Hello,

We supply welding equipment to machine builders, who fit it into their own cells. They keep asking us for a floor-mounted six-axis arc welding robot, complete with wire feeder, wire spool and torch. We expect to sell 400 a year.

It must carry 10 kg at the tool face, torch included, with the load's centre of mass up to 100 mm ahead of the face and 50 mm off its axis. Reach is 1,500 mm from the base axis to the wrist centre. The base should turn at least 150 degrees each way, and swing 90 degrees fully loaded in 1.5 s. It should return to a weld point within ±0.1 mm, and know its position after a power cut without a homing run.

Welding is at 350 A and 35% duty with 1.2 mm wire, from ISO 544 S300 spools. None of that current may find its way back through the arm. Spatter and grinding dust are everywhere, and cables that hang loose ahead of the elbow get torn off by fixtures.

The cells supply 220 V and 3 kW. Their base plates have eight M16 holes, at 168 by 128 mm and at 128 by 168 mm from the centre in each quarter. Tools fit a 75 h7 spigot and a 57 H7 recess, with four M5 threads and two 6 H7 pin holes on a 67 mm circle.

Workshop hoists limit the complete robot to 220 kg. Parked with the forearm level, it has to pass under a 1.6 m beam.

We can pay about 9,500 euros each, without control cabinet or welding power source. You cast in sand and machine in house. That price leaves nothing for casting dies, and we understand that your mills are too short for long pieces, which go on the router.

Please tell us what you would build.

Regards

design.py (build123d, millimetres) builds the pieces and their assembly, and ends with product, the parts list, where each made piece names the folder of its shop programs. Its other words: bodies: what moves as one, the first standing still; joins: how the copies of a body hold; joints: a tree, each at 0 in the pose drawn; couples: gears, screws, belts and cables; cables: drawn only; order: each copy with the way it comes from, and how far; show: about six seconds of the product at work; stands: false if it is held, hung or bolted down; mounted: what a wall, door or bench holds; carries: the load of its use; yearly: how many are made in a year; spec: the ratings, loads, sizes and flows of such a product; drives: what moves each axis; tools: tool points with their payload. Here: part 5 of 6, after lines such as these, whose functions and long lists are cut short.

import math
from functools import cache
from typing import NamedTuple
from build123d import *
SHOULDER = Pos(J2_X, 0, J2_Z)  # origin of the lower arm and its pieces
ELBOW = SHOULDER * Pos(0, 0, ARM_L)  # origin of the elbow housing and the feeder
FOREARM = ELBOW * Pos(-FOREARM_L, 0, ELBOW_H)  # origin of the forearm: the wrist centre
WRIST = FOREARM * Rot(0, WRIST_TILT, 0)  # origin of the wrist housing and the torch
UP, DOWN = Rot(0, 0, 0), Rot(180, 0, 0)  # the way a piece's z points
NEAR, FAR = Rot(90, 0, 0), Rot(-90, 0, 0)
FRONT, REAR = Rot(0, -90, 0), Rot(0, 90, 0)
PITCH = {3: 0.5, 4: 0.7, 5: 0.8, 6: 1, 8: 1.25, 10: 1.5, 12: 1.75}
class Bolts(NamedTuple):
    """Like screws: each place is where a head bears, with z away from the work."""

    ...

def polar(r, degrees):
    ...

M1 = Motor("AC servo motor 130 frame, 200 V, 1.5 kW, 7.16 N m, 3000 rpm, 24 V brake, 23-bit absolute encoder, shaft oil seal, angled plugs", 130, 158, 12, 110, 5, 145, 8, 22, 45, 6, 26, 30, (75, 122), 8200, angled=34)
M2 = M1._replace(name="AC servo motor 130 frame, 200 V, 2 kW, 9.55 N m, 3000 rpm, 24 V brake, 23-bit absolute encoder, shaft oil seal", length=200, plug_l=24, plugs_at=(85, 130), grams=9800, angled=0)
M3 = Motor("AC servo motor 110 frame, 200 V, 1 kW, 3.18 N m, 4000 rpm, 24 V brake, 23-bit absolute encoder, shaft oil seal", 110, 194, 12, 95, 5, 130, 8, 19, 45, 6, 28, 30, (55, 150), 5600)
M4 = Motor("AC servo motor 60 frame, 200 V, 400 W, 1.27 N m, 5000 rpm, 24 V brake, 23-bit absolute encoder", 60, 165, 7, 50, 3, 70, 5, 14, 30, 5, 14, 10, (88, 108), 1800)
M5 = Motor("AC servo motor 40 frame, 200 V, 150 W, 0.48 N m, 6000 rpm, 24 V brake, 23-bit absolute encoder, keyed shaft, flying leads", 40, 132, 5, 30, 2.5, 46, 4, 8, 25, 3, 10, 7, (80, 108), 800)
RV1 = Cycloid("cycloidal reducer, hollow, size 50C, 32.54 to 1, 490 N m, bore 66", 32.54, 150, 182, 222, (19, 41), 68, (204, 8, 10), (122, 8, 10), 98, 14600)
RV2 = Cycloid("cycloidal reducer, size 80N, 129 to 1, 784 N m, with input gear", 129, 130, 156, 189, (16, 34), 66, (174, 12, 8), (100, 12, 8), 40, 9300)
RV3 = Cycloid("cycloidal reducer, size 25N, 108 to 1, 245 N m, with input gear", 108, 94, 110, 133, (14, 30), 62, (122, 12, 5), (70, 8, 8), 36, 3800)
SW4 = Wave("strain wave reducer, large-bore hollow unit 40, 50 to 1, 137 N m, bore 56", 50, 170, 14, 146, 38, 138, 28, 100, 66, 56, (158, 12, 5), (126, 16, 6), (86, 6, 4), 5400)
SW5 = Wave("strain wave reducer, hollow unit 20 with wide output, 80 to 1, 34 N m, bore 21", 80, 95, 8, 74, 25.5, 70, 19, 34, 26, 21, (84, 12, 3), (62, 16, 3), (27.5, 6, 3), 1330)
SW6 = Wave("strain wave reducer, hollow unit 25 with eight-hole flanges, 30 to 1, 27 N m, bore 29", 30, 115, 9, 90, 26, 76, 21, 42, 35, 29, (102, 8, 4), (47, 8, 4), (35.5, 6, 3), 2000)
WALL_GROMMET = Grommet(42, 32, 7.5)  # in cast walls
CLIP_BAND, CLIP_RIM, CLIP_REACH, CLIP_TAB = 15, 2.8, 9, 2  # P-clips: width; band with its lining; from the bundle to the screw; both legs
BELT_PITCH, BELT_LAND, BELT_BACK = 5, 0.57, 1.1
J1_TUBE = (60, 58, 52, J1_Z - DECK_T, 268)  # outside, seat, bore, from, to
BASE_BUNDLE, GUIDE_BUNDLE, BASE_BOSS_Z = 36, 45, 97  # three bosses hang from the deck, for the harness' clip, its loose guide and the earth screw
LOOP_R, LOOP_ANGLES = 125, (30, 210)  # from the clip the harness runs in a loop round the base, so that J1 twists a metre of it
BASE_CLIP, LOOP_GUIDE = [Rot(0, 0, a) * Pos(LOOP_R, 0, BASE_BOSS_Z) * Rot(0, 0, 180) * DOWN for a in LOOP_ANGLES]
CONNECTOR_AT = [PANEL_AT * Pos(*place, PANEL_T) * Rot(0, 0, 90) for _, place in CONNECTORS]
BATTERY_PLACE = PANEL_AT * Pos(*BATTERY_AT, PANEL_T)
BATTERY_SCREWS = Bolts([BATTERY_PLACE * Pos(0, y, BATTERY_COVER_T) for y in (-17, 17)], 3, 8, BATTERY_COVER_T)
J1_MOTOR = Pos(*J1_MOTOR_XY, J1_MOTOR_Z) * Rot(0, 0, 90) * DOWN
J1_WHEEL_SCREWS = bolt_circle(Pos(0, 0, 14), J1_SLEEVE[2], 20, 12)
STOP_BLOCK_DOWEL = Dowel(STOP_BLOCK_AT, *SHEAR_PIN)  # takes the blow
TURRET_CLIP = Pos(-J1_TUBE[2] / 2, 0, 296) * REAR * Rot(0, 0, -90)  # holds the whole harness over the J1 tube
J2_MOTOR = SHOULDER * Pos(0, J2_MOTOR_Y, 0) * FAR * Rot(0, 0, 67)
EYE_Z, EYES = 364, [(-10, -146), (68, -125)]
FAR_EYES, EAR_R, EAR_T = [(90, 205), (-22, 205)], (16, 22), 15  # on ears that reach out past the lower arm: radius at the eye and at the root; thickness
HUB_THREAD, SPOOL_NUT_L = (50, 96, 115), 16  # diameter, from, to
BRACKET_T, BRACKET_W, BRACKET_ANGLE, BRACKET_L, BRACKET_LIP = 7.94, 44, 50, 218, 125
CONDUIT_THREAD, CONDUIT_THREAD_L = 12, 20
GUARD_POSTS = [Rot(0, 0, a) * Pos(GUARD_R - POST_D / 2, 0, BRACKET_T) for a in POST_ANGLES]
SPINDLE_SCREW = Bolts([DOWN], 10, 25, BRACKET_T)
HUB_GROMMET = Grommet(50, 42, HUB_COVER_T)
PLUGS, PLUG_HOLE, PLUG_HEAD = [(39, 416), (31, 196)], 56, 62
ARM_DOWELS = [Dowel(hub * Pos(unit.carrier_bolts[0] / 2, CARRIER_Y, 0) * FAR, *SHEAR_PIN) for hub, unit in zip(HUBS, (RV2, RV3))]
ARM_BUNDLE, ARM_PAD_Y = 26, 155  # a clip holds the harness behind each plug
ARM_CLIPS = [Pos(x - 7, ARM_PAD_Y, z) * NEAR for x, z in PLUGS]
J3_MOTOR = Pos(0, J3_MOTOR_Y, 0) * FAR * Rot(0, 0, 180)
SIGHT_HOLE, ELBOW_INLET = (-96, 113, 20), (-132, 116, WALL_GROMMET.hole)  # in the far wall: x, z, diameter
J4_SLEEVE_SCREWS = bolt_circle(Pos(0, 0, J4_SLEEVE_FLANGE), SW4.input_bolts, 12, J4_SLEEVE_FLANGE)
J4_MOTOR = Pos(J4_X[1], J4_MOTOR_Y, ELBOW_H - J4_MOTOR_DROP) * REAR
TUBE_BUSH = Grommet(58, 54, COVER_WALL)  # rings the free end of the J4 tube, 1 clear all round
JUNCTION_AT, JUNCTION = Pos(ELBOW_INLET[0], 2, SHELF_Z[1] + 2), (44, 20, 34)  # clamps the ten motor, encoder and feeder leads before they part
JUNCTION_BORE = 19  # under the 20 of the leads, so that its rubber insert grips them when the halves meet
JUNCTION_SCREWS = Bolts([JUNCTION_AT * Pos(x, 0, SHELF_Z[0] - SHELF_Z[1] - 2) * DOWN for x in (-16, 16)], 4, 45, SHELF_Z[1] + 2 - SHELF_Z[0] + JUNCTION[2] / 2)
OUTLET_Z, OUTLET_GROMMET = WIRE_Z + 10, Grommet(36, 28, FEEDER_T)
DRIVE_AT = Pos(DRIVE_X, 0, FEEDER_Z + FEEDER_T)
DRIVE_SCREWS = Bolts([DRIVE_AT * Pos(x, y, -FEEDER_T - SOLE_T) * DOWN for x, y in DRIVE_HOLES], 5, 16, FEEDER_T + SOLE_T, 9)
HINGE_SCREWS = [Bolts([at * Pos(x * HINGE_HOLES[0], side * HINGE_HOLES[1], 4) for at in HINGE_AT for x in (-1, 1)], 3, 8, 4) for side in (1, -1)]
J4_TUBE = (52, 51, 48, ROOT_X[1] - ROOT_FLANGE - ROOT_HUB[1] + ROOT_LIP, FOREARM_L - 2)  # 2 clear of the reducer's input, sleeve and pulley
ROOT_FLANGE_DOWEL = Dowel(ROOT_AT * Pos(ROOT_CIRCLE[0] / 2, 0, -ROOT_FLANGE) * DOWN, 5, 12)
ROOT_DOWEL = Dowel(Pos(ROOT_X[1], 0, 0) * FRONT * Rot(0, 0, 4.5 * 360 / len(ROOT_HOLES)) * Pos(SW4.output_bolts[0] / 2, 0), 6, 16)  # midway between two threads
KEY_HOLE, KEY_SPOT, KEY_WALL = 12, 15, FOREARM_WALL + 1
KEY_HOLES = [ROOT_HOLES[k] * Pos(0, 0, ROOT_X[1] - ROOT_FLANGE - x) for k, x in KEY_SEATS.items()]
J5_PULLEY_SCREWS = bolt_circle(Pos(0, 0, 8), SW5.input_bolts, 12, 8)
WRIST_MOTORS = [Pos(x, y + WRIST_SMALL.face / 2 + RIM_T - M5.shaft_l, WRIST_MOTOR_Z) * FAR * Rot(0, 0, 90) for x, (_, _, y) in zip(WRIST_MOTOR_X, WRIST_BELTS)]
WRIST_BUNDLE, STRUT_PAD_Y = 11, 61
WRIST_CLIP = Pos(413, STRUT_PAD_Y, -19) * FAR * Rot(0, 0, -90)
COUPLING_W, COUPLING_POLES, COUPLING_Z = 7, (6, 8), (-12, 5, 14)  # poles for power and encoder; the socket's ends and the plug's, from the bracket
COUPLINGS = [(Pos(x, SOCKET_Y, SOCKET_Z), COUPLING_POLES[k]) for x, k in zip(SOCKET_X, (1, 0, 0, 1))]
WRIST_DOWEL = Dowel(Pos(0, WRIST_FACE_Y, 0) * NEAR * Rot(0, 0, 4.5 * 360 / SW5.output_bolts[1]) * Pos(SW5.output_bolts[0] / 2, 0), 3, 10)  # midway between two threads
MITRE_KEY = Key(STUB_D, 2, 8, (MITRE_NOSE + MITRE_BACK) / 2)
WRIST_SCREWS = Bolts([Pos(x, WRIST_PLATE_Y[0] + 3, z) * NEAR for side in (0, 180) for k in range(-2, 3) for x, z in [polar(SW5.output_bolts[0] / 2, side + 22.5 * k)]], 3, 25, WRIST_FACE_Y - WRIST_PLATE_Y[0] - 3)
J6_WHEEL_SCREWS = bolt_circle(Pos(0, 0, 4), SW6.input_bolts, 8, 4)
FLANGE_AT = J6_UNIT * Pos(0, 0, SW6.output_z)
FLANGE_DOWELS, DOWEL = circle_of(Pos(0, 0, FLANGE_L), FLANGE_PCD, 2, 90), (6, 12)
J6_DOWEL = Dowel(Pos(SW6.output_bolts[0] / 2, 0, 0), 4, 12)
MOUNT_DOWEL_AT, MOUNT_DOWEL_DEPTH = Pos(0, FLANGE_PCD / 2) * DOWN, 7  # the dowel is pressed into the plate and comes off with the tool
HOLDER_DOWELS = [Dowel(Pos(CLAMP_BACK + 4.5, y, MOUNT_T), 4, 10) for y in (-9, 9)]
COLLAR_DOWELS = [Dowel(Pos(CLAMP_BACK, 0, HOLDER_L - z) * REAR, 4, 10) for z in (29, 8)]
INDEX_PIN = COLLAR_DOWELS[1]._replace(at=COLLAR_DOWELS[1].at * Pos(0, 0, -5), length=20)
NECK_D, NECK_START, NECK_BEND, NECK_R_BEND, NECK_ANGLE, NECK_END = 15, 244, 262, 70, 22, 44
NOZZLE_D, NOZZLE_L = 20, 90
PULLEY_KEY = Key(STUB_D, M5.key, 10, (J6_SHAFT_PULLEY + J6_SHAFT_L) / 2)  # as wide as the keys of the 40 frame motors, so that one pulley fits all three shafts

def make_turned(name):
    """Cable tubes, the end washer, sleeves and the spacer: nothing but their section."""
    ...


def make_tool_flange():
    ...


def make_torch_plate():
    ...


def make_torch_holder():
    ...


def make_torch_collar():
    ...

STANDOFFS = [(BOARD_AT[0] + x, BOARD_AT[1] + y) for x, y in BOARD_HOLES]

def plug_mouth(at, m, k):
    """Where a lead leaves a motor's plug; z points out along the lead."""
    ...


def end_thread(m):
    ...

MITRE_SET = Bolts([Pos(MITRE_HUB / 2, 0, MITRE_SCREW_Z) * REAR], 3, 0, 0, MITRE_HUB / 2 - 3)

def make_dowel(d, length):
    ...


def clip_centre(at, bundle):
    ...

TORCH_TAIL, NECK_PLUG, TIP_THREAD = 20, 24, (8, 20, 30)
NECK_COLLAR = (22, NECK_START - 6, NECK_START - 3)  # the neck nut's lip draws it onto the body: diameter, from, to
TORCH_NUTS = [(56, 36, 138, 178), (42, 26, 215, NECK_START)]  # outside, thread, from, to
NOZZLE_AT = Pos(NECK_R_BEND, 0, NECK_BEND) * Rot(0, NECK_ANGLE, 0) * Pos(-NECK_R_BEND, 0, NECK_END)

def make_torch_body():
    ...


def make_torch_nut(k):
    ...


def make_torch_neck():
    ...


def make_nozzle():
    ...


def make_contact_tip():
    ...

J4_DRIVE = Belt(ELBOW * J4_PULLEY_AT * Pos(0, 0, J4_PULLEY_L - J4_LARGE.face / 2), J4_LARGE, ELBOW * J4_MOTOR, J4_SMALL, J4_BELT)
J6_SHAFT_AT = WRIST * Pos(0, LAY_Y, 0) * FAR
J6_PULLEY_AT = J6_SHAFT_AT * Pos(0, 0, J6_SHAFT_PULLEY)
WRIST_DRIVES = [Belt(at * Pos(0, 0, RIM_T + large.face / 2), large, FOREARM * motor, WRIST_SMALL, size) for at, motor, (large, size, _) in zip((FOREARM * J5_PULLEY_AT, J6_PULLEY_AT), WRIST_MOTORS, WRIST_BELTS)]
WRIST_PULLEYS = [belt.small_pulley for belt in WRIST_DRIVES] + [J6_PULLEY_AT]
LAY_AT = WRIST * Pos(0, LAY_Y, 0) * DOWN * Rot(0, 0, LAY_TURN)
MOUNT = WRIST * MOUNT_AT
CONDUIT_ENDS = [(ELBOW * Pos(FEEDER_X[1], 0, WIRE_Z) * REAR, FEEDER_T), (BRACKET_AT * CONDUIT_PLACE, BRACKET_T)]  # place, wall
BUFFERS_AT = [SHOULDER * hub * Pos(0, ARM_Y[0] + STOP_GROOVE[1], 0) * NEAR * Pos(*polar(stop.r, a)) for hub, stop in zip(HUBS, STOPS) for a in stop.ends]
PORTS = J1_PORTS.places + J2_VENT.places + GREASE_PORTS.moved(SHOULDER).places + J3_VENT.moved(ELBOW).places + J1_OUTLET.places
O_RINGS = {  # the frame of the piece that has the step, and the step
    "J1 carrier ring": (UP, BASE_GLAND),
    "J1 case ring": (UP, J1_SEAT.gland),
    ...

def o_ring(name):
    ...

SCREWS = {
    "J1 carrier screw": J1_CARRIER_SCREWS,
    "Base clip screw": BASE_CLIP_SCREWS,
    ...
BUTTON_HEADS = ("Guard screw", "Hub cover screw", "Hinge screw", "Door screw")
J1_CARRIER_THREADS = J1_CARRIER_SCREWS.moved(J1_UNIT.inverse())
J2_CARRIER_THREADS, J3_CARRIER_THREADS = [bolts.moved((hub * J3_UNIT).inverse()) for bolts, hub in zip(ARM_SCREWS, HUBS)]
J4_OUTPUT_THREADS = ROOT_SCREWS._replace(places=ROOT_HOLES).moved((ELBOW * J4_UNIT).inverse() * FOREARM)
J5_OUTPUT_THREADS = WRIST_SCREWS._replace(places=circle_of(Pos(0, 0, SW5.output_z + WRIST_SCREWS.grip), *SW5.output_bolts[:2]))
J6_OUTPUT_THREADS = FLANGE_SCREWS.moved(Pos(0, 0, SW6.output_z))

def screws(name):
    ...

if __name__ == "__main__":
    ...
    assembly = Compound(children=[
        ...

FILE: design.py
        WRIST * FLANGE_AT * make_tool_flange(),  # Tool flange-1
        WRIST * FLANGE_AT * make_turned("j6_tube"),  # J6 cable tube-1
        MOUNT * MOUNT_DOWEL_AT * Pos(0, 0, -MOUNT_DOWEL_DEPTH) * make_dowel(*DOWEL),  # Flange dowel-1
        MOUNT * make_torch_plate(),  # Torch plate-1
        MOUNT * make_torch_holder(),  # Torch holder-1
        MOUNT * make_torch_collar(),  # Torch collar-1
        *[dowel.moved(MOUNT).pin() for dowel in HOLDER_DOWELS],  # Holder dowel
        COLLAR_DOWELS[0].moved(MOUNT).pin(),  # Collar dowel-1
        INDEX_PIN.moved(MOUNT).pin(),  # Index pin-1
        MOUNT * make_torch_body(),  # Torch body-1
        MOUNT * make_torch_nut(0),  # Torch lock nut-1
        MOUNT * make_torch_nut(1),  # Torch neck nut-1
        MOUNT * make_torch_neck(),  # Torch neck-1
        MOUNT * NOZZLE_AT * make_nozzle(),  # Gas nozzle-1
        MOUNT * NOZZLE_AT * make_contact_tip(),  # Contact tip-1
        o_ring("J1 carrier ring"),  # J1 carrier ring-1
        o_ring("J1 case ring"),  # J1 case ring-1
        o_ring("J1 motor ring"),  # J1 motor ring-1
        o_ring("J2 case ring"),  # J2 case ring-1
        o_ring("J2 motor ring"),  # J2 motor ring-1
        o_ring("J2 carrier ring"),  # J2 carrier ring-1
        o_ring("J3 carrier ring"),  # J3 carrier ring-1
        o_ring("J3 case ring"),  # J3 case ring-1
        o_ring("J3 motor ring"),  # J3 motor ring-1
        *screws("J1 carrier screw"),  # J1 carrier screw
        *screws("Base clip screw"),  # Base clip screw
        *screws("Earth screw"),  # Earth screw
        *screws("Stop post screw"),  # Stop post screw
        *screws("Panel screw"),  # Panel screw
        *screws("Socket screw"),  # Socket screw
        *screws("Inlet screw"),  # Inlet screw
        *screws("Board screw"),  # Board screw
        *screws("Battery screw"),  # Battery screw
        *screws("Battery cover screw"),  # Battery cover screw
        *screws("J1 case screw"),  # J1 case screw
        *screws("J1 wheel screw"),  # J1 wheel screw
        *screws("J1 motor screw"),  # J1 motor screw
        *screws("J1 end screw"),  # J1 end screw
        *screws("Stop block screw"),  # Stop block screw
        *screws("Turret clip screw"),  # Turret clip screw
        *screws("J2 case screw"),  # J2 case screw
        *screws("J2 dog screw"),  # J2 dog screw
        *screws("J2 motor screw"),  # J2 motor screw
        *screws("J2 end screw"),  # J2 end screw
        *screws("Cap screw"),  # Cap screw
        *screws("Hood screw"),  # Hood screw
        *screws("Bracket screw"),  # Bracket screw
        *screws("Spindle screw"),  # Spindle screw
        *screws("Post screw"),  # Post screw
        *screws("Guard screw"),  # Guard screw
        *screws("J2 carrier screw"),  # J2 carrier screw
        *screws("J3 carrier screw"),  # J3 carrier screw
        *screws("Arm clip screw"),  # Arm clip screw
        *screws("Hub cover screw"),  # Hub cover screw
        *screws("J3 case screw"),  # J3 case screw
        *screws("J3 dog screw"),  # J3 dog screw
        *screws("J3 motor screw"),  # J3 motor screw
        *screws("J3 end screw"),  # J3 end screw
        *screws("Junction screw"),  # Junction screw
        *screws("J4 case screw"),  # J4 case screw
        *screws("J4 sleeve screw"),  # J4 sleeve screw
        *screws("J4 pulley screw"),  # J4 pulley screw
        *screws("J4 plate screw"),  # J4 plate screw
        *screws("J4 motor screw"),  # J4 motor screw
        *screws("Belt cover screw"),  # Belt cover screw
        *screws("Feeder screw"),  # Feeder screw
        *screws("Feed drive screw"),  # Feed drive screw
        *screws("Valve screw"),  # Valve screw
        *screws("Catch screw"),  # Catch screw
        *screws("Hinge screw"),  # Hinge screw
        *screws("Door screw"),  # Door screw
        *screws("Root screw"),  # Root screw
        *screws("Root flange screw"),  # Root flange screw
        *screws("Wrist clip screw"),  # Wrist clip screw
        *screws("Socket bracket screw"),  # Socket bracket screw
        *screws("J5 case screw"),  # J5 case screw
        *screws("J5 pulley screw"),  # J5 pulley screw
        *screws("Wrist motor screw"),  # Wrist motor screw
        *screws("Wrist plate screw"),  # Wrist plate screw
        *screws("Forearm cover screw"),  # Forearm cover screw
        *screws("Wrist screw"),  # Wrist screw
        *screws("J6 case screw"),  # J6 case screw
        *screws("J6 wheel screw"),  # J6 wheel screw
        *screws("Flange screw"),  # Flange screw
        *screws("Torch plate screw"),  # Torch plate screw
        *screws("Holder screw"),  # Holder screw
        *screws("Collar screw"),  # Collar screw
        *screws("Clamp screw"),  # Clamp screw
    ])


# ---------------------------------------------------------------- the product
GREEN, BLACK = "#5fb82a paint", "black paint"
GEAR_STEEL, ALUMINIUM, CAST_ALUMINIUM, SHEET = "alloy steel 42CrMo4", "aluminium 6061-T6", "aluminium A356", "mild steel S235"
MOTOR_SHARES = {"case": (0.25, BLACK), "stator": (0.38, "copper"), "brake": (0.14, "steel"), "encoder": (0.03, "black plastic"), "rotor": (0.2, "steel")}  # of its mass; finish
MADE = {
    "Base": ("base", "cast iron", GREEN),
    "Turret": ("turret", "ductile iron", GREEN),
    "Turret hood": ("turret_hood", CAST_ALUMINIUM, GREEN),
    "Shoulder cap": ("shoulder_cap", CAST_ALUMINIUM, GREEN),
    "Lower arm": ("lower_arm", CAST_ALUMINIUM, GREEN),
    "Elbow housing": ("elbow_housing", CAST_ALUMINIUM, GREEN),
    "Belt cover": ("belt_cover", CAST_ALUMINIUM, GREEN),
    "Forearm": ("forearm", CAST_ALUMINIUM, GREEN),
    "Forearm cover": ("forearm_cover", CAST_ALUMINIUM, GREEN),
    "Wrist housing": ("wrist_housing", CAST_ALUMINIUM, GREEN),
    "J1 cable tube": ("j1_tube", "steel C45", "steel"),
    "J4 cable tube": ("j4_tube", ALUMINIUM, "aluminium"),
    "J6 cable tube": ("j6_tube", "steel C45", "steel"),
    "J1 wheel": ("j1_wheel", GEAR_STEEL, "steel"),
    "J1 pinion": ("j1_pinion", GEAR_STEEL, "steel"),
    "End washer": ("end_washer", "steel C45", "blackened steel"),
    "Stop sleeve": ("stop_sleeve", "steel C45", "blackened steel"),
    "Stop block": ("stop_block", "steel C45", GREEN),
    "J4 sleeve": ("j4_sleeve", ALUMINIUM, "aluminium"),
    "J4 large pulley": ("j4_large_pulley", ALUMINIUM, "aluminium"),
    "J4 small pulley": ("j4_small_pulley", ALUMINIUM, "aluminium"),
    "J5 pulley": ("j5_pulley", ALUMINIUM, "aluminium"),
    "Wrist pulley": ("wrist_pulley", ALUMINIUM, "aluminium"),
    "J6 shaft": ("j6_shaft", GEAR_STEEL, "steel"),
    "Lay shaft": ("lay_shaft", GEAR_STEEL, "steel"),
    "Lay spacer": ("lay_spacer", "steel C45", "steel"),
    "Lay sleeve": ("lay_sleeve", "steel C45", "steel"),
    "J6 wheel": ("j6_wheel", GEAR_STEEL, "steel"),
    "Tool flange": ("tool_flange", "steel C45", "blackened steel"),
    "Torch plate": ("torch_plate", ALUMINIUM, "aluminium"),
    "Torch holder": ("torch_holder", ALUMINIUM, "aluminium"),
    "Torch collar": ("torch_collar", ALUMINIUM, "aluminium"),
    "Guard post": ("guard_post", ALUMINIUM, "aluminium"),
    "Feeder rail": ("feeder_rail", ALUMINIUM, BLACK),
    "Connector plate": ("connector_plate", SHEET, GREEN),
    "Shoulder hub cover": ("shoulder_hub_cover", SHEET, GREEN),
    "Elbow hub cover": ("elbow_hub_cover", SHEET, GREEN),
    "J4 motor plate": ("j4_plate", SHEET, "zinc steel"),
    "Wrist motor plate": ("wrist_plate", SHEET, "zinc steel"),
    "Feeder sole": ("feeder_sole", "aluminium 5052-H32", BLACK),
    "Feeder tray": ("feeder_tray", "steel DC01", GREEN),
    "Feeder back": ("feeder_back", "steel DC01", GREEN),
    "Feeder door": ("feeder_door", "steel DC01", GREEN),
    "Spool bracket": ("spool_bracket", "structural steel S355", BLACK),
    "Spool guard": ("spool_guard", "PC", "clear"),
    "Battery board": ("battery_board", "FR4", "green plastic"),
    "J2 stop dog": ("j2_stop_dog", "steel C45", GREEN),
    "J3 stop dog": ("j3_stop_dog", "steel C45", GREEN),
    "J2 screw ring": ("j2_screw_ring", "structural steel S355", "zinc steel"),
    "J3 screw ring": ("j3_screw_ring", "structural steel S355", "zinc steel"),
    "Root flange": ("root_flange", "steel C45", "blackened steel"),
    "Battery cover": ("battery_cover", SHEET, GREEN),
    "Socket bracket": ("socket_bracket", "steel DC01", "zinc steel"),
    "J5 pulley rim": ("j5_pulley_rim", "steel DC01", "zinc steel"),
    "Wrist pulley rim": ("wrist_pulley_rim", "steel DC01", "zinc steel"),
}
RIMMED = ("J5 pulley", "Wrist pulley")


def bought(name, finish, material, grams, threads=()):
    return {"bought": name, "finish": finish, "material": material, "grams": round(grams), **({"threads": list(threads)} if threads else {})}


def thread(male, d, pitch, z0, z1):
    return [{"male": male, "d": d, "pitch": pitch, "from": [0, 0, z0], "to": [0, 0, z1]}]


def motor_pieces(prefix, m):
    end = lambda part: end_thread(m).listed() if part == "rotor" and m.shaft_l > 40 else ()
    return {f"{prefix} motor {part}": bought(m.name, finish, "aluminium" if part == "case" else "steel", share * m.grams, end(part)) for part, (share, finish) in MOTOR_SHARES.items()}


def reducer_pieces(prefix, unit, parts):
    """parts: name, share of the mass, threads."""
    return {f"{prefix} reducer {part}": bought(unit.name, "steel", "steel", share * unit.grams, bolts.listed() if bolts else ()) for part, share, bolts in parts}


def shallow(bolts):
    """The threads in a strain wave unit's input flange."""
    return bolts._replace(through=5.5)


def rings(prefix, name):
    return {f"{prefix} bearing {ring} ring": {"bought": f"BEARING {name}"} for ring in ("inner", "outer")}


def belt_piece(belt):
    return bought(f"timing belt HTD 5M, {belt.width} wide, endless, {belt.teeth * BELT_PITCH} long, {belt.teeth} teeth", "black rubber", "rubber", belt.width * belt.teeth * 0.02)


TORCH = "robot MIG torch body with insulated shank, air-cooled, 350 A, for 1.2 wire"
FEED_DRIVE = "two-roll wire feed drive on an insulating foot, with 24 V 80 W worm gear motor, 18 m/min, 1.5 N m"
SPOOL_HUB = "insulating spool hub for ISO 544 spools, bore 50.5, to 103 wide, with drag brake"
SWAN_NECK = f"plug-in swan neck, {NECK_ANGLE} degrees, with its captive union nut M26 x 1.5"
POWER_INSERT = "size 24B, three modules of 3 x 40 A 690 V, three of 12 x 10 A 250 V, and earth"
DOOR_HINGE = "butt hinge 70 x 44, black, four holes"

CLAMP_BLOCK = f"split cable clamp block, bore {JUNCTION_BORE}, rubber-lined, with M4 inserts in its cap"
PIECES = {
    **{name: {"folder": folder, "material": material, "finish": finish, **({"set": True} if name in RIMMED else {})} for name, (folder, material, finish) in MADE.items()},
    **{name: {"bought": f"{'ISO7380' if name in BUTTON_HEADS else 'ISO4762'} M{bolts.size}x{bolts.length}"} for name, bolts in SCREWS.items()},
    **motor_pieces("J1", M1), **motor_pieces("J2", M2), **motor_pieces("J3", M3), **motor_pieces("J4", M4), **motor_pieces("Wrist", M5),
    **reducer_pieces("J1", RV1, [("case", 0.4, None), ("carrier", 0.48, J1_CARRIER_THREADS), ("input", 0.12, J1_WHEEL_SCREWS)]),
    **reducer_pieces("J2", RV2, [("case", 0.35, None), ("carrier", 0.61, J2_CARRIER_THREADS), ("input gear", 0.04, None)]),
    **reducer_pieces("J3", RV3, [("case", 0.32, None), ("carrier", 0.61, J3_CARRIER_THREADS), ("input gear", 0.07, None)]),
    **reducer_pieces("J4", SW4, [("housing", 0.55, None), ("output", 0.33, J4_OUTPUT_THREADS), ("input", 0.12, shallow(J4_SLEEVE_SCREWS))]),
    **reducer_pieces("J5", SW5, [("housing", 0.6, None), ("output", 0.32, J5_OUTPUT_THREADS), ("input", 0.08, shallow(J5_PULLEY_SCREWS))]),
    **reducer_pieces("J6", SW6, [("housing", 0.66, None), ("output", 0.26, J6_OUTPUT_THREADS), ("input", 0.08, shallow(J6_WHEEL_SCREWS))]),
    **{f"J4 bearing {ring} ring": bought("deep groove ball bearing 6814-2RS C3, 70 x 90 x 10", "steel", "steel", grams) for ring, grams in (("inner", 50), ("outer", 85))},  # the warm aluminium sleeve widens the inner ring
    **{f"Pulley bearing {ring} ring": bought("deep groove ball bearing 6801-2RS C3, 12 x 21 x 5", "steel", "steel", grams) for ring, grams in (("inner", 2), ("outer", 4))},  # both rings turn: the outer one is pressed in, the inner one bonded
    **rings("Mitre", "6901"), **rings("Lay", "6000"),  # open, in the wrist's grease; clearance C3
    "J1 seal": bought("rotary shaft seal DIN 3760 A 60 x 80 x 8 NBR", "black rubber", "rubber NBR", 25),
    "J6 seal": bought("rotary shaft seal DIN 3760 A 28 x 40 x 7 NBR", "black rubber", "rubber NBR", 7),
    "Mitre seal": bought("rotary shaft seal DIN 3760 A 15 x 28 x 5 FKM", "black rubber", "rubber FKM", 4),
    "J4 belt": belt_piece(J4_DRIVE), "J5 belt": belt_piece(WRIST_DRIVES[0]), "J6 belt": belt_piece(WRIST_DRIVES[1]),
    "Mitre gear": bought("mitre gear, module 1, 20 teeth, bore 8 with keyway 2, hardened steel", "steel", "steel", 14, MITRE_SET.listed()),
    **{name: {"bought": f"parallel key DIN6885 A {key.width} x {key.width} x {key.length}, steel C45", "finish": "steel", "material": "steel C45"} for name, key in (("Mitre key", MITRE_KEY), ("Pulley key", PULLEY_KEY))},
    "Wrist washer": {"bought": "ISO7089 M3"},
    "Mitre set screw": {"bought": "ISO4026 M3x3"},
    "Wrist set screw": {"bought": "ISO4026 M4x6"},
    "J4 set screw": {"bought": "ISO4026 M4x6"},
    "Grease plug": {"bought": "ISO4026 M8x10"},
    "Wrist grease plug": {"bought": "ISO4026 M6x6"},
    "Lay set screw": {"bought": "ISO4026 M4x4"},
    **{name: {"bought": f"ORING {gland.bore}x{gland.cord}"} for name, (_, gland) in O_RINGS.items()},
    **{name: {"bought": f"ISO2338 {dowel.d}x{dowel.length}"} for name, dowel in (("Stop pin", STOP_BLOCK_DOWEL), ("Carrier dowel", ARM_DOWELS[0]), ("J4 dowel", ROOT_DOWEL), ("J5 dowel", WRIST_DOWEL), ("J6 dowel", J6_DOWEL), ("Root flange dowel", ROOT_FLANGE_DOWEL), ("Holder dowel", HOLDER_DOWELS[0]), ("Collar dowel", COLLAR_DOWELS[0]), ("Index pin", INDEX_PIN))},
    "Stop buffer": bought("elastomer spring ISO 10069-1, 25 x 10.5 x 16, polyurethane 90 Shore A", "#c0281e rubber", "TPU", 8),
    "Post buffer": bought("polyurethane tube 38 x 28, 90 Shore A, cut to 36", "black rubber", "TPU", 22),
    **{name: bought(f"push-in cable protection bush for a tube of {tube[2]} bore", "black plastic", "PA6", 6) for name, tube in (("End bush", J1_TUBE), ("J4 end bush", J4_TUBE))},
    "Flange dowel": {"bought": "ISO2338 6x12"},
    "Standoff": {"bought": "STANDOFF M3x12"},
    "Back nut": {"bought": "CLINCH M3"},
    "Door nut": {"bought": "CLINCH M3"},
    "Fitting nut": {"bought": "ISO4035 M12"},
    "Eye bolt": bought("eye bolt DIN 580 M8, 140 kg", "zinc steel", "steel", 60, thread(True, 8, PITCH[8], 0, -13)),
    "Core plug": bought(f"hole plug for {PLUG_HOLE} bore", "black plastic", "LDPE", 9),
    "Key hole plug": bought(f"hole plug for {KEY_HOLE} bore", GREEN.replace("paint", "plastic"), "LDPE", 1),
    **{name: bought(f"split rubber grommet for hole {size.hole}, bore {size.bore}, wall {size.wall:.1f}", "black rubber", "rubber NBR", grams) for name, size, grams in (("Grommet", HUB_GROMMET, 8), ("Wall grommet", WALL_GROMMET, 10), ("Outlet grommet", OUTLET_GROMMET, 4))},
    "Port edging": bought("rubber edge trim for a panel of 8, cut to length", "black rubber", "rubber EPDM", 4),
    "Tube bush": bought(f"snap-in bush for hole {TUBE_BUSH.hole}, bore {TUBE_BUSH.bore}", "black plastic", "PA6", 5),
    **{name: bought(f"P-clip {bundle} mm with long tab, band {CLIP_BAND} wide, rubber-lined steel, M6", "zinc steel", "steel", 0.7 * bundle) for name, bundle in (("Base clip", BASE_BUNDLE), ("Turret clip", BASE_BUNDLE), ("Loop guide", GUIDE_BUNDLE), ("Arm clip", ARM_BUNDLE), ("Wrist clip", WRIST_BUNDLE))},
    "Earth terminal": bought("insulated earth lug M6 for 4 mm2", "tin", "copper", 2),
    "Door catch": bought("magnetic catch 60 x 18, 2 kg", "black plastic", "ABS", 32),
    "Power socket": bought(f"heavy-duty bulkhead socket {POWER_INSERT}, keyed, with latches", "grey paint", "aluminium", 380),
    "Power plug": bought(f"heavy-duty plug hood with gland, {POWER_INSERT}", "grey paint", "aluminium", 360),
    "Harness socket": bought("heavy-duty bulkhead socket size 10B, 42 signal contacts of 250 V 10 A and earth, keyed, with latches", "grey paint", "aluminium", 190),
    "Harness plug": bought("heavy-duty plug hood with gland, size 10B, 42 signal contacts of 250 V 10 A and earth", "grey paint", "aluminium", 170),
    "Welding inlet": bought("panel inlet for welding current, 400 A, and shielding gas", "black plastic", "PA6", 160),
    "Battery pack": bought("encoder battery pack, two 3.6 V lithium thionyl chloride cells ER26500, with fuse and keyed plug", "blue plastic", "PA6", 135, BATTERY_SCREWS.moved(BATTERY_PLACE.inverse()).listed()),
    "Harness junction": bought(CLAMP_BLOCK, "black plastic", "PA6", 15),
    "Junction cap": bought(CLAMP_BLOCK, "black plastic", "PA6", 18, JUNCTION_SCREWS.moved(JUNCTION_AT.inverse()).listed()),
    **{name: bought(f"snap-in panel socket with its keyed, latched plug, {poles} poles at pitch 3, 250 V 5 A", "black plastic", "PA6", 3) for name, poles in zip(("Motor coupling", "Encoder coupling"), COUPLING_POLES)},
    "Feed drive": bought(FEED_DRIVE, BLACK, "aluminium", 1900, DRIVE_SCREWS.moved(DRIVE_AT.inverse()).listed()),
    "Feed roll": bought(FEED_DRIVE, "steel", "steel", 190),
    "Gas valve": bought("solenoid gas valve 24 V 6 W", "brass", "brass", 130),
    "Fixed hinge leaf": bought(DOOR_HINGE, BLACK, "zinc", 55),
    "Moving hinge leaf": bought(DOOR_HINGE, BLACK, "zinc", 45),
    "Door pull": bought("snap-in recessed pull 26 x 42 with finger lip", "black plastic", "PA6", 7),
    "Spool spindle": bought(SPOOL_HUB, "zinc steel", "steel", 240, SPINDLE_SCREW.moved(Pos(0, 0, -BRACKET_T - 4)).listed()),
    "Spool hub": bought(SPOOL_HUB, "black plastic", "PA6", 190, thread(True, HUB_THREAD[0], 3, HUB_THREAD[2], HUB_THREAD[1])),
    "Spool nut": bought("spool hub nut M50 x 3", "black plastic", "PA6", 35, thread(False, HUB_THREAD[0], 3, 0, SPOOL_NUT_L)),
    "Wire spool": bought("spool 270 x 100 of welding wire 1.2, bore 50.5, part used", "black plastic", "PS", 5000),
    "Conduit fitting": bought("insulating wire conduit bulkhead coupling M12, with ceramic-lined inlet", "black plastic", "PA6-GF30", 5, thread(True, CONDUIT_THREAD, PITCH[CONDUIT_THREAD], 0, -CONDUIT_THREAD_L)),
    "Torch body": bought(TORCH, "chrome", "aluminium", 520, [t for _, d, z0, z1 in TORCH_NUTS for t in thread(True, d, 1.5, z0, min(z1, NECK_COLLAR[1]))]),
    "Torch lock nut": bought("torch lock nut M36 x 1.5", "brass", "brass", 330, thread(False, TORCH_NUTS[0][1], 1.5, *TORCH_NUTS[0][2:])),
    "Torch neck nut": bought(SWAN_NECK, "brass", "brass", 160, thread(False, TORCH_NUTS[1][1], 1.5, TORCH_NUTS[1][2], NECK_COLLAR[2])),
    "Torch neck": bought(SWAN_NECK, "chrome", "copper", 150, Bolts([NOZZLE_AT * Pos(0, 0, TIP_THREAD[2])], TIP_THREAD[0], 10, 0).listed()),
    "Gas nozzle": bought("push-on gas nozzle, bore 15", "brass", "brass", 95),
    "Contact tip": bought("contact tip M8 with gas diffuser, for 1.2 wire", "copper", "copper", 25, thread(True, TIP_THREAD[0], PITCH[8], TIP_THREAD[2], TIP_THREAD[1])),
}
COUNTS = {
    **{name: len(bolts.places) for name, bolts in SCREWS.items()},
    **{f"Wrist motor {part}": 2 for part in (*MOTOR_SHARES, "plate")},
    **dict.fromkeys(("End bush", "Carrier dowel", "Grommet", "Core plug", "Arm clip", "Feeder rail", "Fixed hinge leaf", "Moving hinge leaf", "Lay bearing inner ring", "Lay bearing outer ring"), 2),
    **dict.fromkeys(("J4 end bush", "Motor coupling", "Encoder coupling", "Wrist grease plug", "Holder dowel"), 2),
    **dict.fromkeys(("Wrist pulley", "Wrist pulley rim"), len(WRIST_PULLEYS)),
    "Wrist washer": len(WRIST_SCREWS.places),
    "Standoff": len(STANDOFFS),
    "Eye bolt": len(EYES + FAR_EYES),
    "Stop buffer": len(BUFFERS_AT),
    "Grease plug": len(PORTS),
    "Key hole plug": len(KEY_HOLES),
    **dict.fromkeys(("Back nut", "Door nut"), len(HINGE_SCREWS[0].places)),
    "Guard post": len(GUARD_POSTS),
}


def copies(*names):
    """All copies of each piece named; a name with its number stands for that copy."""
    return [copy for name in names for copy in ([name] if name[-2] == "-" else [f"{name}-{k + 1}" for k in range(COUNTS.get(name, 1))])]


def stator_side(prefix, k=1):
    return [f"{prefix} motor {part}-{k}" for part in MOTOR_SHARES if part != "rotor"]


def motor(prefix, k=1):
    return [*stator_side(prefix, k), f"{prefix} motor rotor-{k}"]


def parts_of(unit):
    return [name for name in PIECES if name.startswith(unit + " ") and name not in SCREWS]


BODIES = {
    "base": copies("Base"),
    "turret": copies("Turret", "J1 case ring", "J1 motor ring", "J2 case ring", "J2 motor ring", *copies("Grease plug")[:3], "Wall grommet-1", "J1 reducer case", "J1 case screw", "J1 seal", *stator_side("J1"), "J1 motor screw", "Stop block", "Stop block screw", "J2 reducer case", "J2 case screw", *stator_side("J2"), "J2 motor screw", "Stop pin", "J2 stop dog", "J2 dog screw", "Turret clip", "Turret clip screw", "Shoulder cap", "Cap screw", "Turret hood", "Hood screw", "Eye bolt", "Spool bracket", "Bracket screw", "Spool spindle", "Spindle screw", "Guard post", "Post screw", "Spool guard", "Guard screw", "Conduit fitting-2", "Fitting nut-2"),
    "lower arm": copies("Lower arm", "J2 reducer carrier", "J2 carrier screw", "J3 reducer carrier", "J3 carrier screw", "Shoulder hub cover", "Elbow hub cover", "Hub cover screw", "Grommet", "Core plug", "Grease plug-4", "Grease plug-5", "J2 carrier ring", "J3 carrier ring", "Arm clip", "Arm clip screw", "Stop buffer", "Carrier dowel", "J2 screw ring", "J3 screw ring"),
    "elbow": copies("Elbow housing", "J3 case ring", "J3 motor ring", "Grease plug-6", "Wall grommet-2", "Tube bush", "Outlet grommet", "Port edging", "Door catch", "Catch screw", "J3 reducer case", "J3 case screw", *stator_side("J3"), "J3 motor screw", "J3 stop dog", "J3 dog screw", "Harness junction", "Junction cap", "Junction screw", "J4 reducer housing", "J4 case screw", "J4 bearing outer ring", "J4 motor plate", "J4 plate screw", *stator_side("J4"), "J4 motor screw", "J4 belt", "Belt cover", "Belt cover screw", "Feeder rail", "Feeder sole", "Feeder tray", "Feeder back", "Back nut", "Feeder screw", "Fixed hinge leaf", "Hinge screw", "Feed drive", "Feed drive screw", "Gas valve", "Valve screw", "Conduit fitting-1", "Fitting nut-1"),
    "forearm": copies("Forearm", "Wall grommet-3", "J4 reducer output", "J4 dowel", "Root screw", "Key hole plug", "J4 cable tube", "J4 end bush", "Root flange", "Root flange screw", "Root flange dowel", "Wrist clip", "Wrist clip screw", "Socket bracket", "Socket bracket screw", "Motor coupling", "Encoder coupling", "J5 reducer housing", "J5 case screw", "Wrist motor plate", "Wrist plate screw", *stator_side("Wrist"), *stator_side("Wrist", 2), "Wrist motor screw", "J5 belt", "J6 belt", "Forearm cover", "Forearm cover screw"),
    "wrist": copies("Wrist housing", "J5 reducer output", "J5 dowel", "Wrist screw", "Wrist washer", "Mitre seal", "Mitre bearing outer ring", "Lay bearing outer ring", "Lay sleeve", "Lay set screw", "Wrist grease plug", "J6 reducer housing", "J6 case screw", "J6 seal"),
    "flange": copies("Tool flange", "J6 reducer output", "J6 dowel", "Flange screw", "J6 cable tube", "Flange dowel", *parts_of("Torch"), "Torch plate screw", "Holder dowel", "Collar dowel", "Index pin", "Holder screw", "Collar screw", "Clamp screw", "Gas nozzle", "Contact tip"),
    "J1 input": copies("J1 reducer input", "J1 wheel", "J1 wheel screw"),
    "J1 rotor": copies("J1 motor rotor", "J1 pinion", "End washer", "J1 end screw"),
    "J2 rotor": copies("J2 motor rotor", "J2 reducer input gear", "J2 end screw"),
    "J3 rotor": copies("J3 motor rotor", "J3 reducer input gear", "J3 end screw"),
    "J4 input": copies("J4 reducer input", "J4 sleeve", "J4 sleeve screw", "J4 bearing inner ring", "J4 large pulley", "J4 pulley screw"),
    "J4 rotor": copies("J4 motor rotor", "J4 small pulley", "J4 set screw"),
    "J5 input": copies("J5 reducer input", "J5 pulley", "J5 pulley rim", "J5 pulley screw", "Pulley bearing outer ring"),
    "J5 rotor": copies("Wrist motor rotor-1", "Wrist pulley-1", "Wrist pulley rim-1", "Wrist set screw-1"),
    "J6 input": copies("J6 reducer input", "J6 wheel", "J6 wheel screw"),
    "J6 lay shaft": copies("Lay shaft", "Lay bearing inner ring", "Lay spacer", "Mitre gear-2", "Mitre key-2", "Mitre set screw-2"),
    "J6 cross shaft": copies("J6 shaft", "Mitre bearing inner ring", "Pulley bearing inner ring", "Mitre gear-1", "Mitre key-1", "Mitre set screw-1", "Pulley key", "Wrist pulley-3", "Wrist pulley rim-3", "Wrist set screw-3"),
    "J6 rotor": copies("Wrist motor rotor-2", "Wrist pulley-2", "Wrist pulley rim-2", "Wrist set screw-2"),
    "spool": copies("Spool hub", "Wire spool", "Spool nut"),
    "feed roll": copies("Feed roll"),
    "feeder door": copies("Feeder door", "Door nut", "Moving hinge leaf", "Door screw", "Door pull"),
}
PRESSED = [
    ("J1 cable tube", "Base"), ("J6 cable tube", "Tool flange"), ("J1 seal", "Turret"), ("J6 seal", "Wrist housing"),
    ("Stop pin", "Turret"), ("Flange dowel", "Torch plate"), ("Standoff", "Connector plate"), ("End bush", "J1 cable tube"),
    ("J4 cable tube", "Root flange"), ("J4 end bush", "J4 cable tube"), ("Root flange dowel", "Root flange"), ("Mitre seal", "Wrist housing"),
    ("Holder dowel", "Torch plate"), ("Collar dowel", "Torch collar"), ("Index pin", "Torch collar"),
    ("Carrier dowel-1", "J2 reducer carrier"), ("Carrier dowel-2", "J3 reducer carrier"), *[(f"{axis} dowel", f"{axis} reducer output") for axis in ("J4", "J5", "J6")],
    ("J4 bearing outer ring", "Elbow housing"), ("J4 bearing inner ring", "J4 sleeve"), ("Mitre bearing inner ring", "J6 shaft"),
    ("Pulley bearing outer ring", "J5 reducer input"), ("Lay bearing inner ring", "Lay shaft"),
    ("Back nut", "Feeder back"), ("Door nut", "Feeder door"),
    ("Gas nozzle", "Torch neck"),  # pushed on by hand
]


def point(at, *offset):
    return [round(v, 3) for v in (at * Pos(*offset)).position]


def way(at, *direction):
    """A direction of the frame `at`; its z if none is given."""
    return [round(v, 5) for v in (at * Pos(*direction or (0, 0, 1))).position - at.position]


def hinge(name, on, moves, at, **more):
    return {"name": name, "type": "hinge", "on": on, "moves": moves, "at": point(at), "axis": way(at), **more}


def geared(follows, drive, ratio, *between, **more):
    return {"follows": follows, "drive": drive, "ratio": ratio, "between": copies(*between), **more}


def belted(follows, drive, belt, *between):
    return {"follows": follows, "drive": drive, "between": copies(*between), "belt": f"{belt}-1"}


def drive(joint, prefix, rated, speed, k=1, peak=0, **more):
    return {"joint": joint, "by": [f"{prefix} motor stator-{k}", f"{prefix} motor rotor-{k}"], "rated": rated, "peak": peak or 2.5 * rated, "speed": speed, "brake": True, **more}


def put(at, travel, *names):
    """These come in against the z of `at`."""
    return {"put": [name for name in names if name[0] == "@"] or copies(*names), "from": way(at), "travel": travel}


def start(*names):
    return {"put": copies(*names)}


def drive_in(name, which=slice(None)):
    bolts = SCREWS[name]
    return {"put": copies(name)[which], "from": way(bolts.places[which][0]), "travel": bolts.length + 2}


def group(name, *steps):
    return {"group": name, "steps": list(steps)}


def laid(belt):
    return {"put": copies(belt), "in_place": "wound"}


def rimmed(name, at, k=1):
    return group(f"{name} {k} with rim", start(f"{name}-{k}"), put(at, 5, f"{name} rim-{k}"))


def wrist_drive(k):
    at = FOREARM * WRIST_MOTORS[k - 1]
    return [
        group(f"wrist motor {k}", start(*motor("Wrist", k)), put(at, 30, f"Wrist motor plate-{k}"), drive_in("Wrist motor screw", slice(2 * k - 2, 2 * k))),
        put(at, 160, f"@wrist motor {k}"), drive_in("Wrist plate screw", slice(3 * k - 3, 3 * k)),
        rimmed("Wrist pulley", WRIST_PULLEYS[k - 1], k), put(at, 15, f"@Wrist pulley {k} with rim"), put(WRIST_PULLEYS[k - 1] * REAR, 14, f"Wrist set screw-{k}"),
    ]


ORDER = [
    group("J1 reducer", start(*parts_of("J1 reducer")), put(UP, 10, "J1 wheel"), drive_in("J1 wheel screw")),
    group("turret", start("Turret"), put(DOWN, 90, "J1 seal"), put(DOWN, 5, "J1 case ring"), put(DOWN, 80, "@J1 reducer"), drive_in("J1 case screw"), put(UP, 12, "Grease plug-1", "Grease plug-2"), put(FAR, 15, "Wall grommet-1")),
    group("foot", start("Base"), put(UP, 120, "J1 cable tube"), put(UP, 130, "J1 carrier ring"), put(UP, 140, "@turret"), drive_in("J1 carrier screw"), put(DOWN, 15, "End bush-1", "Grease plug-7"), put(UP, 25, "End bush-2"), put(DOWN, 100, "Base clip", "Loop guide", "Earth terminal"), drive_in("Base clip screw"), drive_in("Earth screw")),
    {"put": ["@foot"]},
    put(UP, 40, "Stop sleeve"), drive_in("Stop post screw"), put(UP, 40, "Post buffer"), put(FRONT, 15, "Stop pin"), put(FRONT, 20, "Stop block"), drive_in("Stop block screw"),
    put(REAR, 20, "Turret clip"), drive_in("Turret clip screw"), put(UP, 15, "Eye bolt-3", "Eye bolt-4"),
    group("J1 motor", start(*motor("J1")), put(DOWN, 35, "J1 pinion"), put(DOWN, 5, "End washer"), drive_in("J1 end screw")),
    put(UP, 5, "J1 motor ring"), put(UP, 240, "@J1 motor"), drive_in("J1 motor screw"),
    put(FAR, 35, "J2 case ring"), put(FAR, 70, *parts_of("J2 reducer")), drive_in("J2 case screw"), put(FAR, 20, "J2 stop dog"), drive_in("J2 dog screw"), put(FAR, 15, "Carrier dowel-1"),
    put(NEAR, 160, "J2 motor ring", "Grease plug-3"), put(NEAR, 210, *motor("J2")), drive_in("J2 motor screw"), drive_in("J2 end screw"),
    group("lower arm", start("Lower arm"), put(NEAR, 60, "Arm clip"), drive_in("Arm clip screw"), put(NEAR, 15, "Core plug"), put(NEAR, 20, "Stop buffer"), put(NEAR, 8, "J2 carrier ring", "J3 carrier ring")),
    put(FAR, 20, "@lower arm"), put(FAR, 60, "J2 screw ring"), drive_in("J2 carrier screw"),
    group("elbow", start("Elbow housing"), {"put": copies("Harness junction", "Junction cap"), "path": [[0, 0, 3], [0, -120, 0]]}, drive_in("Junction screw"), put(FAR, 15, "Wall grommet-2"), put(FAR, 30, "J3 case ring"), put(FAR, 70, *parts_of("J3 reducer")), drive_in("J3 case screw"), put(FAR, 20, "J3 stop dog"), drive_in("J3 dog screw"), put(FAR, 15, "Carrier dowel-2"), put(NEAR, 115, "J3 motor ring", "Grease plug-6"), put(NEAR, 160, *motor("J3")), drive_in("J3 motor screw"), drive_in("J3 end screw")),
    put(NEAR, 20, "@elbow"), put(FAR, 60, "J3 screw ring"), drive_in("J3 carrier screw"), put(FAR, 12, "Grease plug-4", "Grease plug-5"),
    group("J4 reducer", start(*parts_of("J4 reducer")), put(FRONT, 10, "J4 dowel"), put(REAR, 10, "J4 sleeve"), drive_in("J4 sleeve screw")),
    put(FRONT, 190, "@J4 reducer"), drive_in("J4 case screw"), put(REAR, 20, *parts_of("J4 bearing")), put(REAR, 10, "J4 large pulley"), drive_in("J4 pulley screw"),
    put(REAR, 10, "J4 motor plate"), drive_in("J4 plate screw"), put(FRONT, 60, *motor("J4")), drive_in("J4 motor screw"),
    put(REAR, 20, "J4 small pulley"), put(J4_DRIVE.small_pulley * REAR, 14, "J4 set screw"), laid("J4 belt"),
    group("root flange", start("Root flange"), put(REAR, 25, "J4 cable tube"), put(FRONT, 12, "J4 end bush-1"), put(FRONT, 8, "Root flange dowel")),
    group("forearm", start("Forearm"), put(FRONT, 15, "Wall grommet-3"), put(REAR, 30, "@root flange"), drive_in("Root flange screw")),
    put(FRONT, 260, "@forearm"), put(FRONT, 210, "Root screw"), put(FRONT, 20, "Key hole plug"),
    group("belt cover", start("Belt cover"), put(REAR, 10, "Tube bush")), put(REAR, 50, "@belt cover"), drive_in("Belt cover screw"), put(REAR, 12, "J4 end bush-2"),
    group("J5 reducer", start(*parts_of("J5 reducer")), put(FAR, 10, *parts_of("Pulley bearing"))),
    put(NEAR, 60, "@J5 reducer"), drive_in("J5 case screw"), put(NEAR, 8, "J5 dowel"),
    group("lay shaft", start("Lay shaft"), put(WRIST, 65, "Lay bearing inner ring-2", "Lay bearing outer ring-2"), put(WRIST, 55, "Lay spacer", "Lay sleeve"), put(WRIST, 20, "Lay bearing inner ring-1", "Lay bearing outer ring-1"), put(LAY_AT * REAR, 4, "Mitre key-2"), put(WRIST, 12, "Mitre gear-2"), put(LAY_AT * REAR, 6, "Mitre set screw-2")),
    group("cross shaft", start("J6 shaft"), put(NEAR, 20, *parts_of("Mitre bearing")), put(J6_SHAFT_AT * REAR, 4, "Mitre key-1"), put(NEAR, 12, "Mitre gear-1"), put(J6_SHAFT_AT * REAR, 6, "Mitre set screw-1")),
    group("J6 reducer", start(*parts_of("J6 reducer")), put(MOUNT, 8, "J6 dowel"), put(WRIST, 10, "J6 wheel"), drive_in("J6 wheel screw")),
    group("flange", start("Tool flange"), put(WRIST, 20, "J6 cable tube")),
    group("wrist", start("Wrist housing"), put(MOUNT, 125, "@lay shaft"), put(WRIST * REAR, 8, "Lay set screw"), put(WRIST * REAR, 8, "Wrist grease plug-1"), put(WRIST, 8, "Wrist grease plug-2"), put(FAR, 30, "@cross shaft"), put(FAR, 90, "Mitre seal"), put(WRIST, 10, "J6 seal"), put(MOUNT, 55, "@J6 reducer"), drive_in("J6 case screw"), put(MOUNT, 85, "@flange"), drive_in("Flange screw")),
    put(NEAR, 95, "@wrist"), put(NEAR, 8, "Wrist washer"), drive_in("Wrist screw"), rimmed("J5 pulley", FAR), put(FAR, 30, "@J5 pulley 1 with rim"), drive_in("J5 pulley screw"),
    put(J6_PULLEY_AT * REAR, 4, "Pulley key"), rimmed("Wrist pulley", FAR, 3), put(FAR, 15, "@Wrist pulley 3 with rim"), put(J6_PULLEY_AT * REAR, 14, "Wrist set screw-3"),
    group("wrist sockets", start("Socket bracket"), put(UP, 15, "Motor coupling", "Encoder coupling")),
    put(FAR, 75, "Wrist clip"), drive_in("Wrist clip screw"), put(FAR, 75, "@wrist sockets"), drive_in("Socket bracket screw"),
    *wrist_drive(1), laid("J5 belt"), *wrist_drive(2), laid("J6 belt"), put(FAR, 35, "Forearm cover"), drive_in("Forearm cover screw"),
    group("shoulder hub cover", start("Shoulder hub cover"), put(FAR, 10, "Grommet-1")), group("elbow hub cover", start("Elbow hub cover"), put(FAR, 10, "Grommet-2")),
    put(FAR, 10, "@shoulder hub cover"), put(FAR, 10, "@elbow hub cover"), drive_in("Hub cover screw"),
    put(NEAR, 60, "Shoulder cap"), drive_in("Cap screw"), put(UP, 220, "Turret hood"), drive_in("Hood screw"), put(UP, 15, "Eye bolt-1", "Eye bolt-2"),
    group("panel", start("Connector plate"), put(REAR, 15, "Standoff"), put(REAR, 22, "Power socket", "Harness socket"), drive_in("Socket screw"), put(REAR, 22, "Welding inlet"), drive_in("Inlet screw"), put(FRONT, 10, "Battery board"), drive_in("Board screw")),
    put(REAR, 35, "@panel"), drive_in("Panel screw"), put(REAR, 20, "Power plug", "Harness plug"),
    group("battery", start("Battery cover"), put(FRONT, 10, "Battery pack"), drive_in("Battery screw")), put(REAR, 35, "@battery"), drive_in("Battery cover screw"),
    group("feeder case", start("Feeder back"), put(DOWN, 5, "Back nut"), put(NEAR, 180, "Feeder tray")),
    put(UP, 10, "Feeder rail"), put(UP, 10, "Feeder sole"), put(UP, 10, "@feeder case"), drive_in("Feeder screw"), put(UP, 12, "Port edging"), put(REAR, 8, "Outlet grommet"),
    put(NEAR, 180, "Feed drive", "Feed roll"), drive_in("Feed drive screw"), put(NEAR, 60, "Gas valve"), drive_in("Valve screw"), put(NEAR, 25, "Door catch"), drive_in("Catch screw"),
    put(REAR, 22, "Conduit fitting-1"), put(FRONT, 21, "Fitting nut-1"),
    group("feeder door", start("Feeder door"), put(DOWN, 5, "Door nut"), put(NEAR, 22, "Door pull")), put(NEAR, 80, "@feeder door"),
    put(UP, 10, "Fixed hinge leaf-1", "Moving hinge leaf-1"), put(UP, 10, "Fixed hinge leaf-2", "Moving hinge leaf-2"), drive_in("Hinge screw"), drive_in("Door screw"),
    group("guard", start("Spool guard"), put(FAR, 25, "Guard post"), *[drive_in("Guard screw", slice(k, k + 1)) for k in range(len(GUARD_POSTS))]),
    group("spool carrier", start("Spool bracket"), put(NEAR, 10, "Spool spindle", "Spool hub"), drive_in("Spindle screw"), put(CONDUIT_ENDS[1][0], 22, "Conduit fitting-2"), put(CONDUIT_ENDS[1][0] * DOWN, 14, "Fitting nut-2"), put(NEAR, 130, "@guard"), drive_in("Post screw")),
    put(NEAR, 10, "@spool carrier"), drive_in("Bracket screw"),
    put(NEAR, 120, "Wire spool"), put(NEAR, 18, "Spool nut"),
    group("torch mount", start("Torch plate"), put(MOUNT * DOWN, 12, "Flange dowel"), put(MOUNT, 8, "Holder dowel"), put(MOUNT, 10, "Torch holder"), drive_in("Holder screw")),
    group("torch collar", start("Torch collar"), put(MOUNT * REAR, 18, "Collar dowel", "Index pin")),
    put(MOUNT, 10, "@torch mount"), drive_in("Torch plate screw"), put(MOUNT * FRONT, 10, "@torch collar"), drive_in("Collar screw"),
    group("torch", start("Torch body"), put(MOUNT * DOWN, 160, "Torch lock nut"), put(MOUNT, 30, "Torch neck", "Torch neck nut"), put(MOUNT * NOZZLE_AT, 12, "Contact tip"), put(MOUNT * NOZZLE_AT, NOZZLE_L, "Gas nozzle")),
    put(MOUNT, 105, "@torch"), drive_in("Clamp screw"),
]


def on(body, at, *points):
    """Points of a cable's way on a body, given in the frame `at`."""
    return [(body, (at * Pos(*p)).position) for p in points]


def headings(route):
    legs = [(b - a) / (b - a).length ** 2 for (_, a), (_, b) in zip(route, route[1:])]
    middle = [(a + b).normalized() for a, b in zip(legs, legs[1:])]
    mirrored = lambda leg, heading: leg.normalized() * 2 * leg.normalized().dot(heading) - heading
    return [mirrored(legs[0], middle[0]), *middle, mirrored(legs[-1], middle[-1])]


def beside(route, u, v):
    """The way of one cable of a bundle: u and v from the middle, with u upward at the start."""
    sideways, shifted = Vector(0, 0, 1), []
    for (body, p), heading in zip(route, headings(route)):
        sideways = (sideways - heading * sideways.dot(heading)).normalized()
        shifted.append((body, p + sideways * u + heading.cross(sideways) * v))
    return shifted


def cable(d, *stretches, finish="black rubber"):
    route = [stop for stretch in stretches for stop in stretch]
    return {"d": d, "finish": finish, "through": [[body, [round(v, 2) for v in p], [round(v, 3) for v in heading]] for (body, p), heading in zip(route, headings(route))]}


def plug(body, at, m, k):
    """Into a motor's plug, along its axis."""
    return on(body, plug_mouth(at, m, k), (0, 0, 3), (0, 0, -2))


def from_panel(at, along, way, across=0):
    """From the back of a connector, by one point of the connector box."""
    return on("base", at, (across, along, -19), (across, along, -26)) + on("base", UP, way)


# The harness is sixteen separate lines, rated for torsion and tied loosely together
POWER_SOCKET, SIGNAL_SOCKET = CONNECTOR_AT
IN_BASE_CLIP, IN_GUIDE = clip_centre(BASE_CLIP, BASE_BUNDLE).position, clip_centre(LOOP_GUIDE, GUIDE_BUNDLE).position
BASE_LOOP = on("base", UP, (124, 34, 76), (115, 49, 76), IN_BASE_CLIP, *[(*polar(LOOP_R, a), IN_GUIDE.Z + 2) for a in range(LOOP_ANGLES[0], LOOP_ANGLES[1], 45)[1:]], IN_GUIDE, (-33, -122, 72), (64, -120, 54), (88, -64, 32), (62, -15, 31), (24, 3, 53), (1, 1, 98))

UP_J1 = BASE_LOOP + on("base", UP, (0, 0, 124), (0, 0, 200)) + on("turret", UP, (-4, 0, 262), clip_centre(TURRET_CLIP, BASE_BUNDLE).position)  # J1 twists the 1,015 between the two clips by 163 degrees a metre
OUT_OF_TURRET = on("turret", UP, (-13, 5, 317), (-41, 26, 348), (-58, 47, 347), (-71, 88, 325), (-63, 134, 318), (-66, 180, 322), (-82, 236, 343), (-114, 260, 390))
IN_CLIPS = [clip_centre(at, ARM_BUNDLE).position for at in ARM_CLIPS[::-1]]
UP_THE_ARM = on("lower arm", SHOULDER, (14, 233, -27), (0, 190, -10), (1, 161, 14), (10, 146, 57), *IN_CLIPS, (23, 142, 532), (7, 161, 573), (-2, 188, 592), (-21, 238, 610))
INTO_ELBOW = on("elbow", ELBOW, (-67, 266, 58), (-114, 242, 99), *[(ELBOW_INLET[0], y, ELBOW_INLET[1]) for y in (180, 135, 90)])
UP_TO_ELBOW = beside(UP_J1, -3.1, 4.2) + OUT_OF_TURRET + UP_THE_ARM + INTO_ELBOW  # twelve lines go on beside the four for J1 and J2
TO_WRIST = on("elbow", ELBOW, (-87, -39, 101), (-42, -20, 112), (8, -20, 128), (26, -18, 170), (26, -15, 208), (12, -12, 229), (-12, -11, 234), (-60, -10, 235))
TO_WRIST += on("forearm", FOREARM, (570, 0, 14), (500, 12, 6), (468, 15, 0), (455, 36, -11), (440, 62, -19)) + on("forearm", FOREARM * clip_centre(WRIST_CLIP, WRIST_BUNDLE), (0, CLIP_BAND / 2, 0), (0, 3 - CLIP_BAND / 2, 0))
POLES = [(-1.25, "red plastic"), (1.25, "black plastic")]


def turret_lead(d, socket, in_bundle, way, at, m, k):
    return cable(d, socket, beside(UP_J1, *in_bundle), on("turret", UP, *way), plug("turret", at, m, k))


def elbow_lead(d, socket, in_bundle, in_junction, *onward):
    """One of the ten leads that the junction clamps."""
    clamped = on("elbow", ELBOW * JUNCTION_AT, *[(-in_junction[1], y * JUNCTION[1] / 2, JUNCTION[2] / 2 + in_junction[0]) for y in (1, -1)])
    return cable(d, socket, beside(UP_TO_ELBOW, *in_bundle), clamped, *onward)


def wrist_lead(socket, in_bundle, in_junction, in_clip, way, k):
    at, _ = COUPLINGS[k]
    return elbow_lead(4.5, socket, in_bundle, in_junction, on("elbow", ELBOW * JUNCTION_AT, (8 - in_junction[1], -30, JUNCTION[2] / 2 + in_junction[0])), beside(TO_WRIST, *[2.25 * side for side in in_clip]), on("forearm", FOREARM, *way), on("forearm", FOREARM * at, (0, 0, COUPLING_Z[0] + 2)))


def flying_lead(k, at, outlet, *way):
    """A wrist motor's own lead, from its plug on the bracket."""
    return cable(4.5, on("forearm", FOREARM * COUPLINGS[k][0], (0, 0, COUPLING_Z[2] - 2)), on("forearm", FOREARM, *way), on("forearm", FOREARM * plug_mouth(at, M5, outlet), (0, 0, -2)))


# Rails, all from the cabinet, which is left out with its six drives, brake relays and stop circuit:
#   motors    200 V three-phase from each axis' drive; J1 9 A, J2 12 A, J3 6 A, J4 2.8 A, J5 and J6 1.6 A, three times that for a second at peak.
#             The power socket has a 40 A module each for J1, J2 and J3 (peaks 27, 36 and 18 A) and a 10 A module for the nine phases of J4 to J6 (8.4 A).
#             Cores: J1 1.5, J2 2.5, J3 1, J4 to J6 0.5 mm2. Each motor has its own lead, unbroken from the socket to its plug; those of J5 and J6
#             end in sockets under the forearm cover, which take the motors' flying leads.
#   brakes    24 V 4 A from the brake relays over the fifth module, a pair of 0.34 mm2 in each motor lead; the stop circuit opens it and the drives' contactor.
#   encoders  5 V 1.2 A and a serial pair from each drive, over the signal socket and a lead to each encoder.
#   backup    3.6 V 1 mA from the battery pack over the battery board to the signal socket, and on to the six encoders.
#   feeder    24 V 5 A from the welder interface over the sixth module, by a lead each to the feed motor and the gas valve.
#   welding   350 A at 35% duty from the welder over the inlet to the torch socket; the gas hose runs beside it over the valve.
#             The wire is live back to the spool: the torch body's shank, the drive's foot, both conduit fittings, the conduit and the spool's hub insulate it from the robot.
#   earth     from the power socket to its own screw under the base's deck, and by a core in each motor lead to the motors and their castings.
# Each rail has its breaker or fuse in the cabinet.
CABLES = [
    turret_lead(10, from_panel(POWER_SOCKET, -8, (196, 4, 91)), (12.8, -0.8), [(10, 13, 334), (31, 49, 351)], J1_MOTOR, M1, 0),
    turret_lead(6, from_panel(SIGNAL_SOCKET, -26, (202, 40, 112)), (12.3, 8.6), [(4, 27, 364), (32, 54, 396)], J1_MOTOR, M1, 1),
    turret_lead(11, from_panel(POWER_SOCKET, 26, (199, -29, 69)), (-4.2, -11.8), [(-13, -13, 312), (-30, -26, 336), (-77, -61, 343), (-93, -65, 346)], J2_MOTOR, M2, 0),
    turret_lead(6, from_panel(SIGNAL_SOCKET, 26, (195, 0, 117)), (5.9, -9.7), [(-10, -34, 340), (-60, -80, 352), (-108, -107, 350)], J2_MOTOR, M2, 1),
    elbow_lead(8, from_panel(POWER_SOCKET, -26, (209, 20, 71)), (-2.4, 8.7), (-1.8, 5.7), on("elbow", ELBOW, (-142, -38, 103), (-142, -71, 80), (-130, -64, 29), (-110, -45, 4)), plug("elbow", ELBOW * J3_MOTOR, M3, 0)),
    elbow_lead(6, from_panel(SIGNAL_SOCKET, -16, (194, 30, 66)), (-8.5, 5.2), (-6.9, 0.9), on("elbow", ELBOW, (-132, -39, 99), (-133, -75, 82), (-133, -86, 36), (-112, -130, 3)), plug("elbow", ELBOW * J3_MOTOR, M3, 1)),
    elbow_lead(5, from_panel(POWER_SOCKET, 9, (197, -8, 80), -9), (10.2, 2.6), (7, -2.7), on("elbow", ELBOW, (-124, -28, 121), (-130, -90, 118), (-136, -126, 142)), plug("elbow", ELBOW * J4_MOTOR, M4, 0)),
    elbow_lead(5, from_panel(SIGNAL_SOCKET, -7, (195, 28, 96)), (4, 9.7), (4.7, 5.9), on("elbow", ELBOW, (-147, -88, 120), (-156, -126, 144)), plug("elbow", ELBOW * J4_MOTOR, M4, 1)),
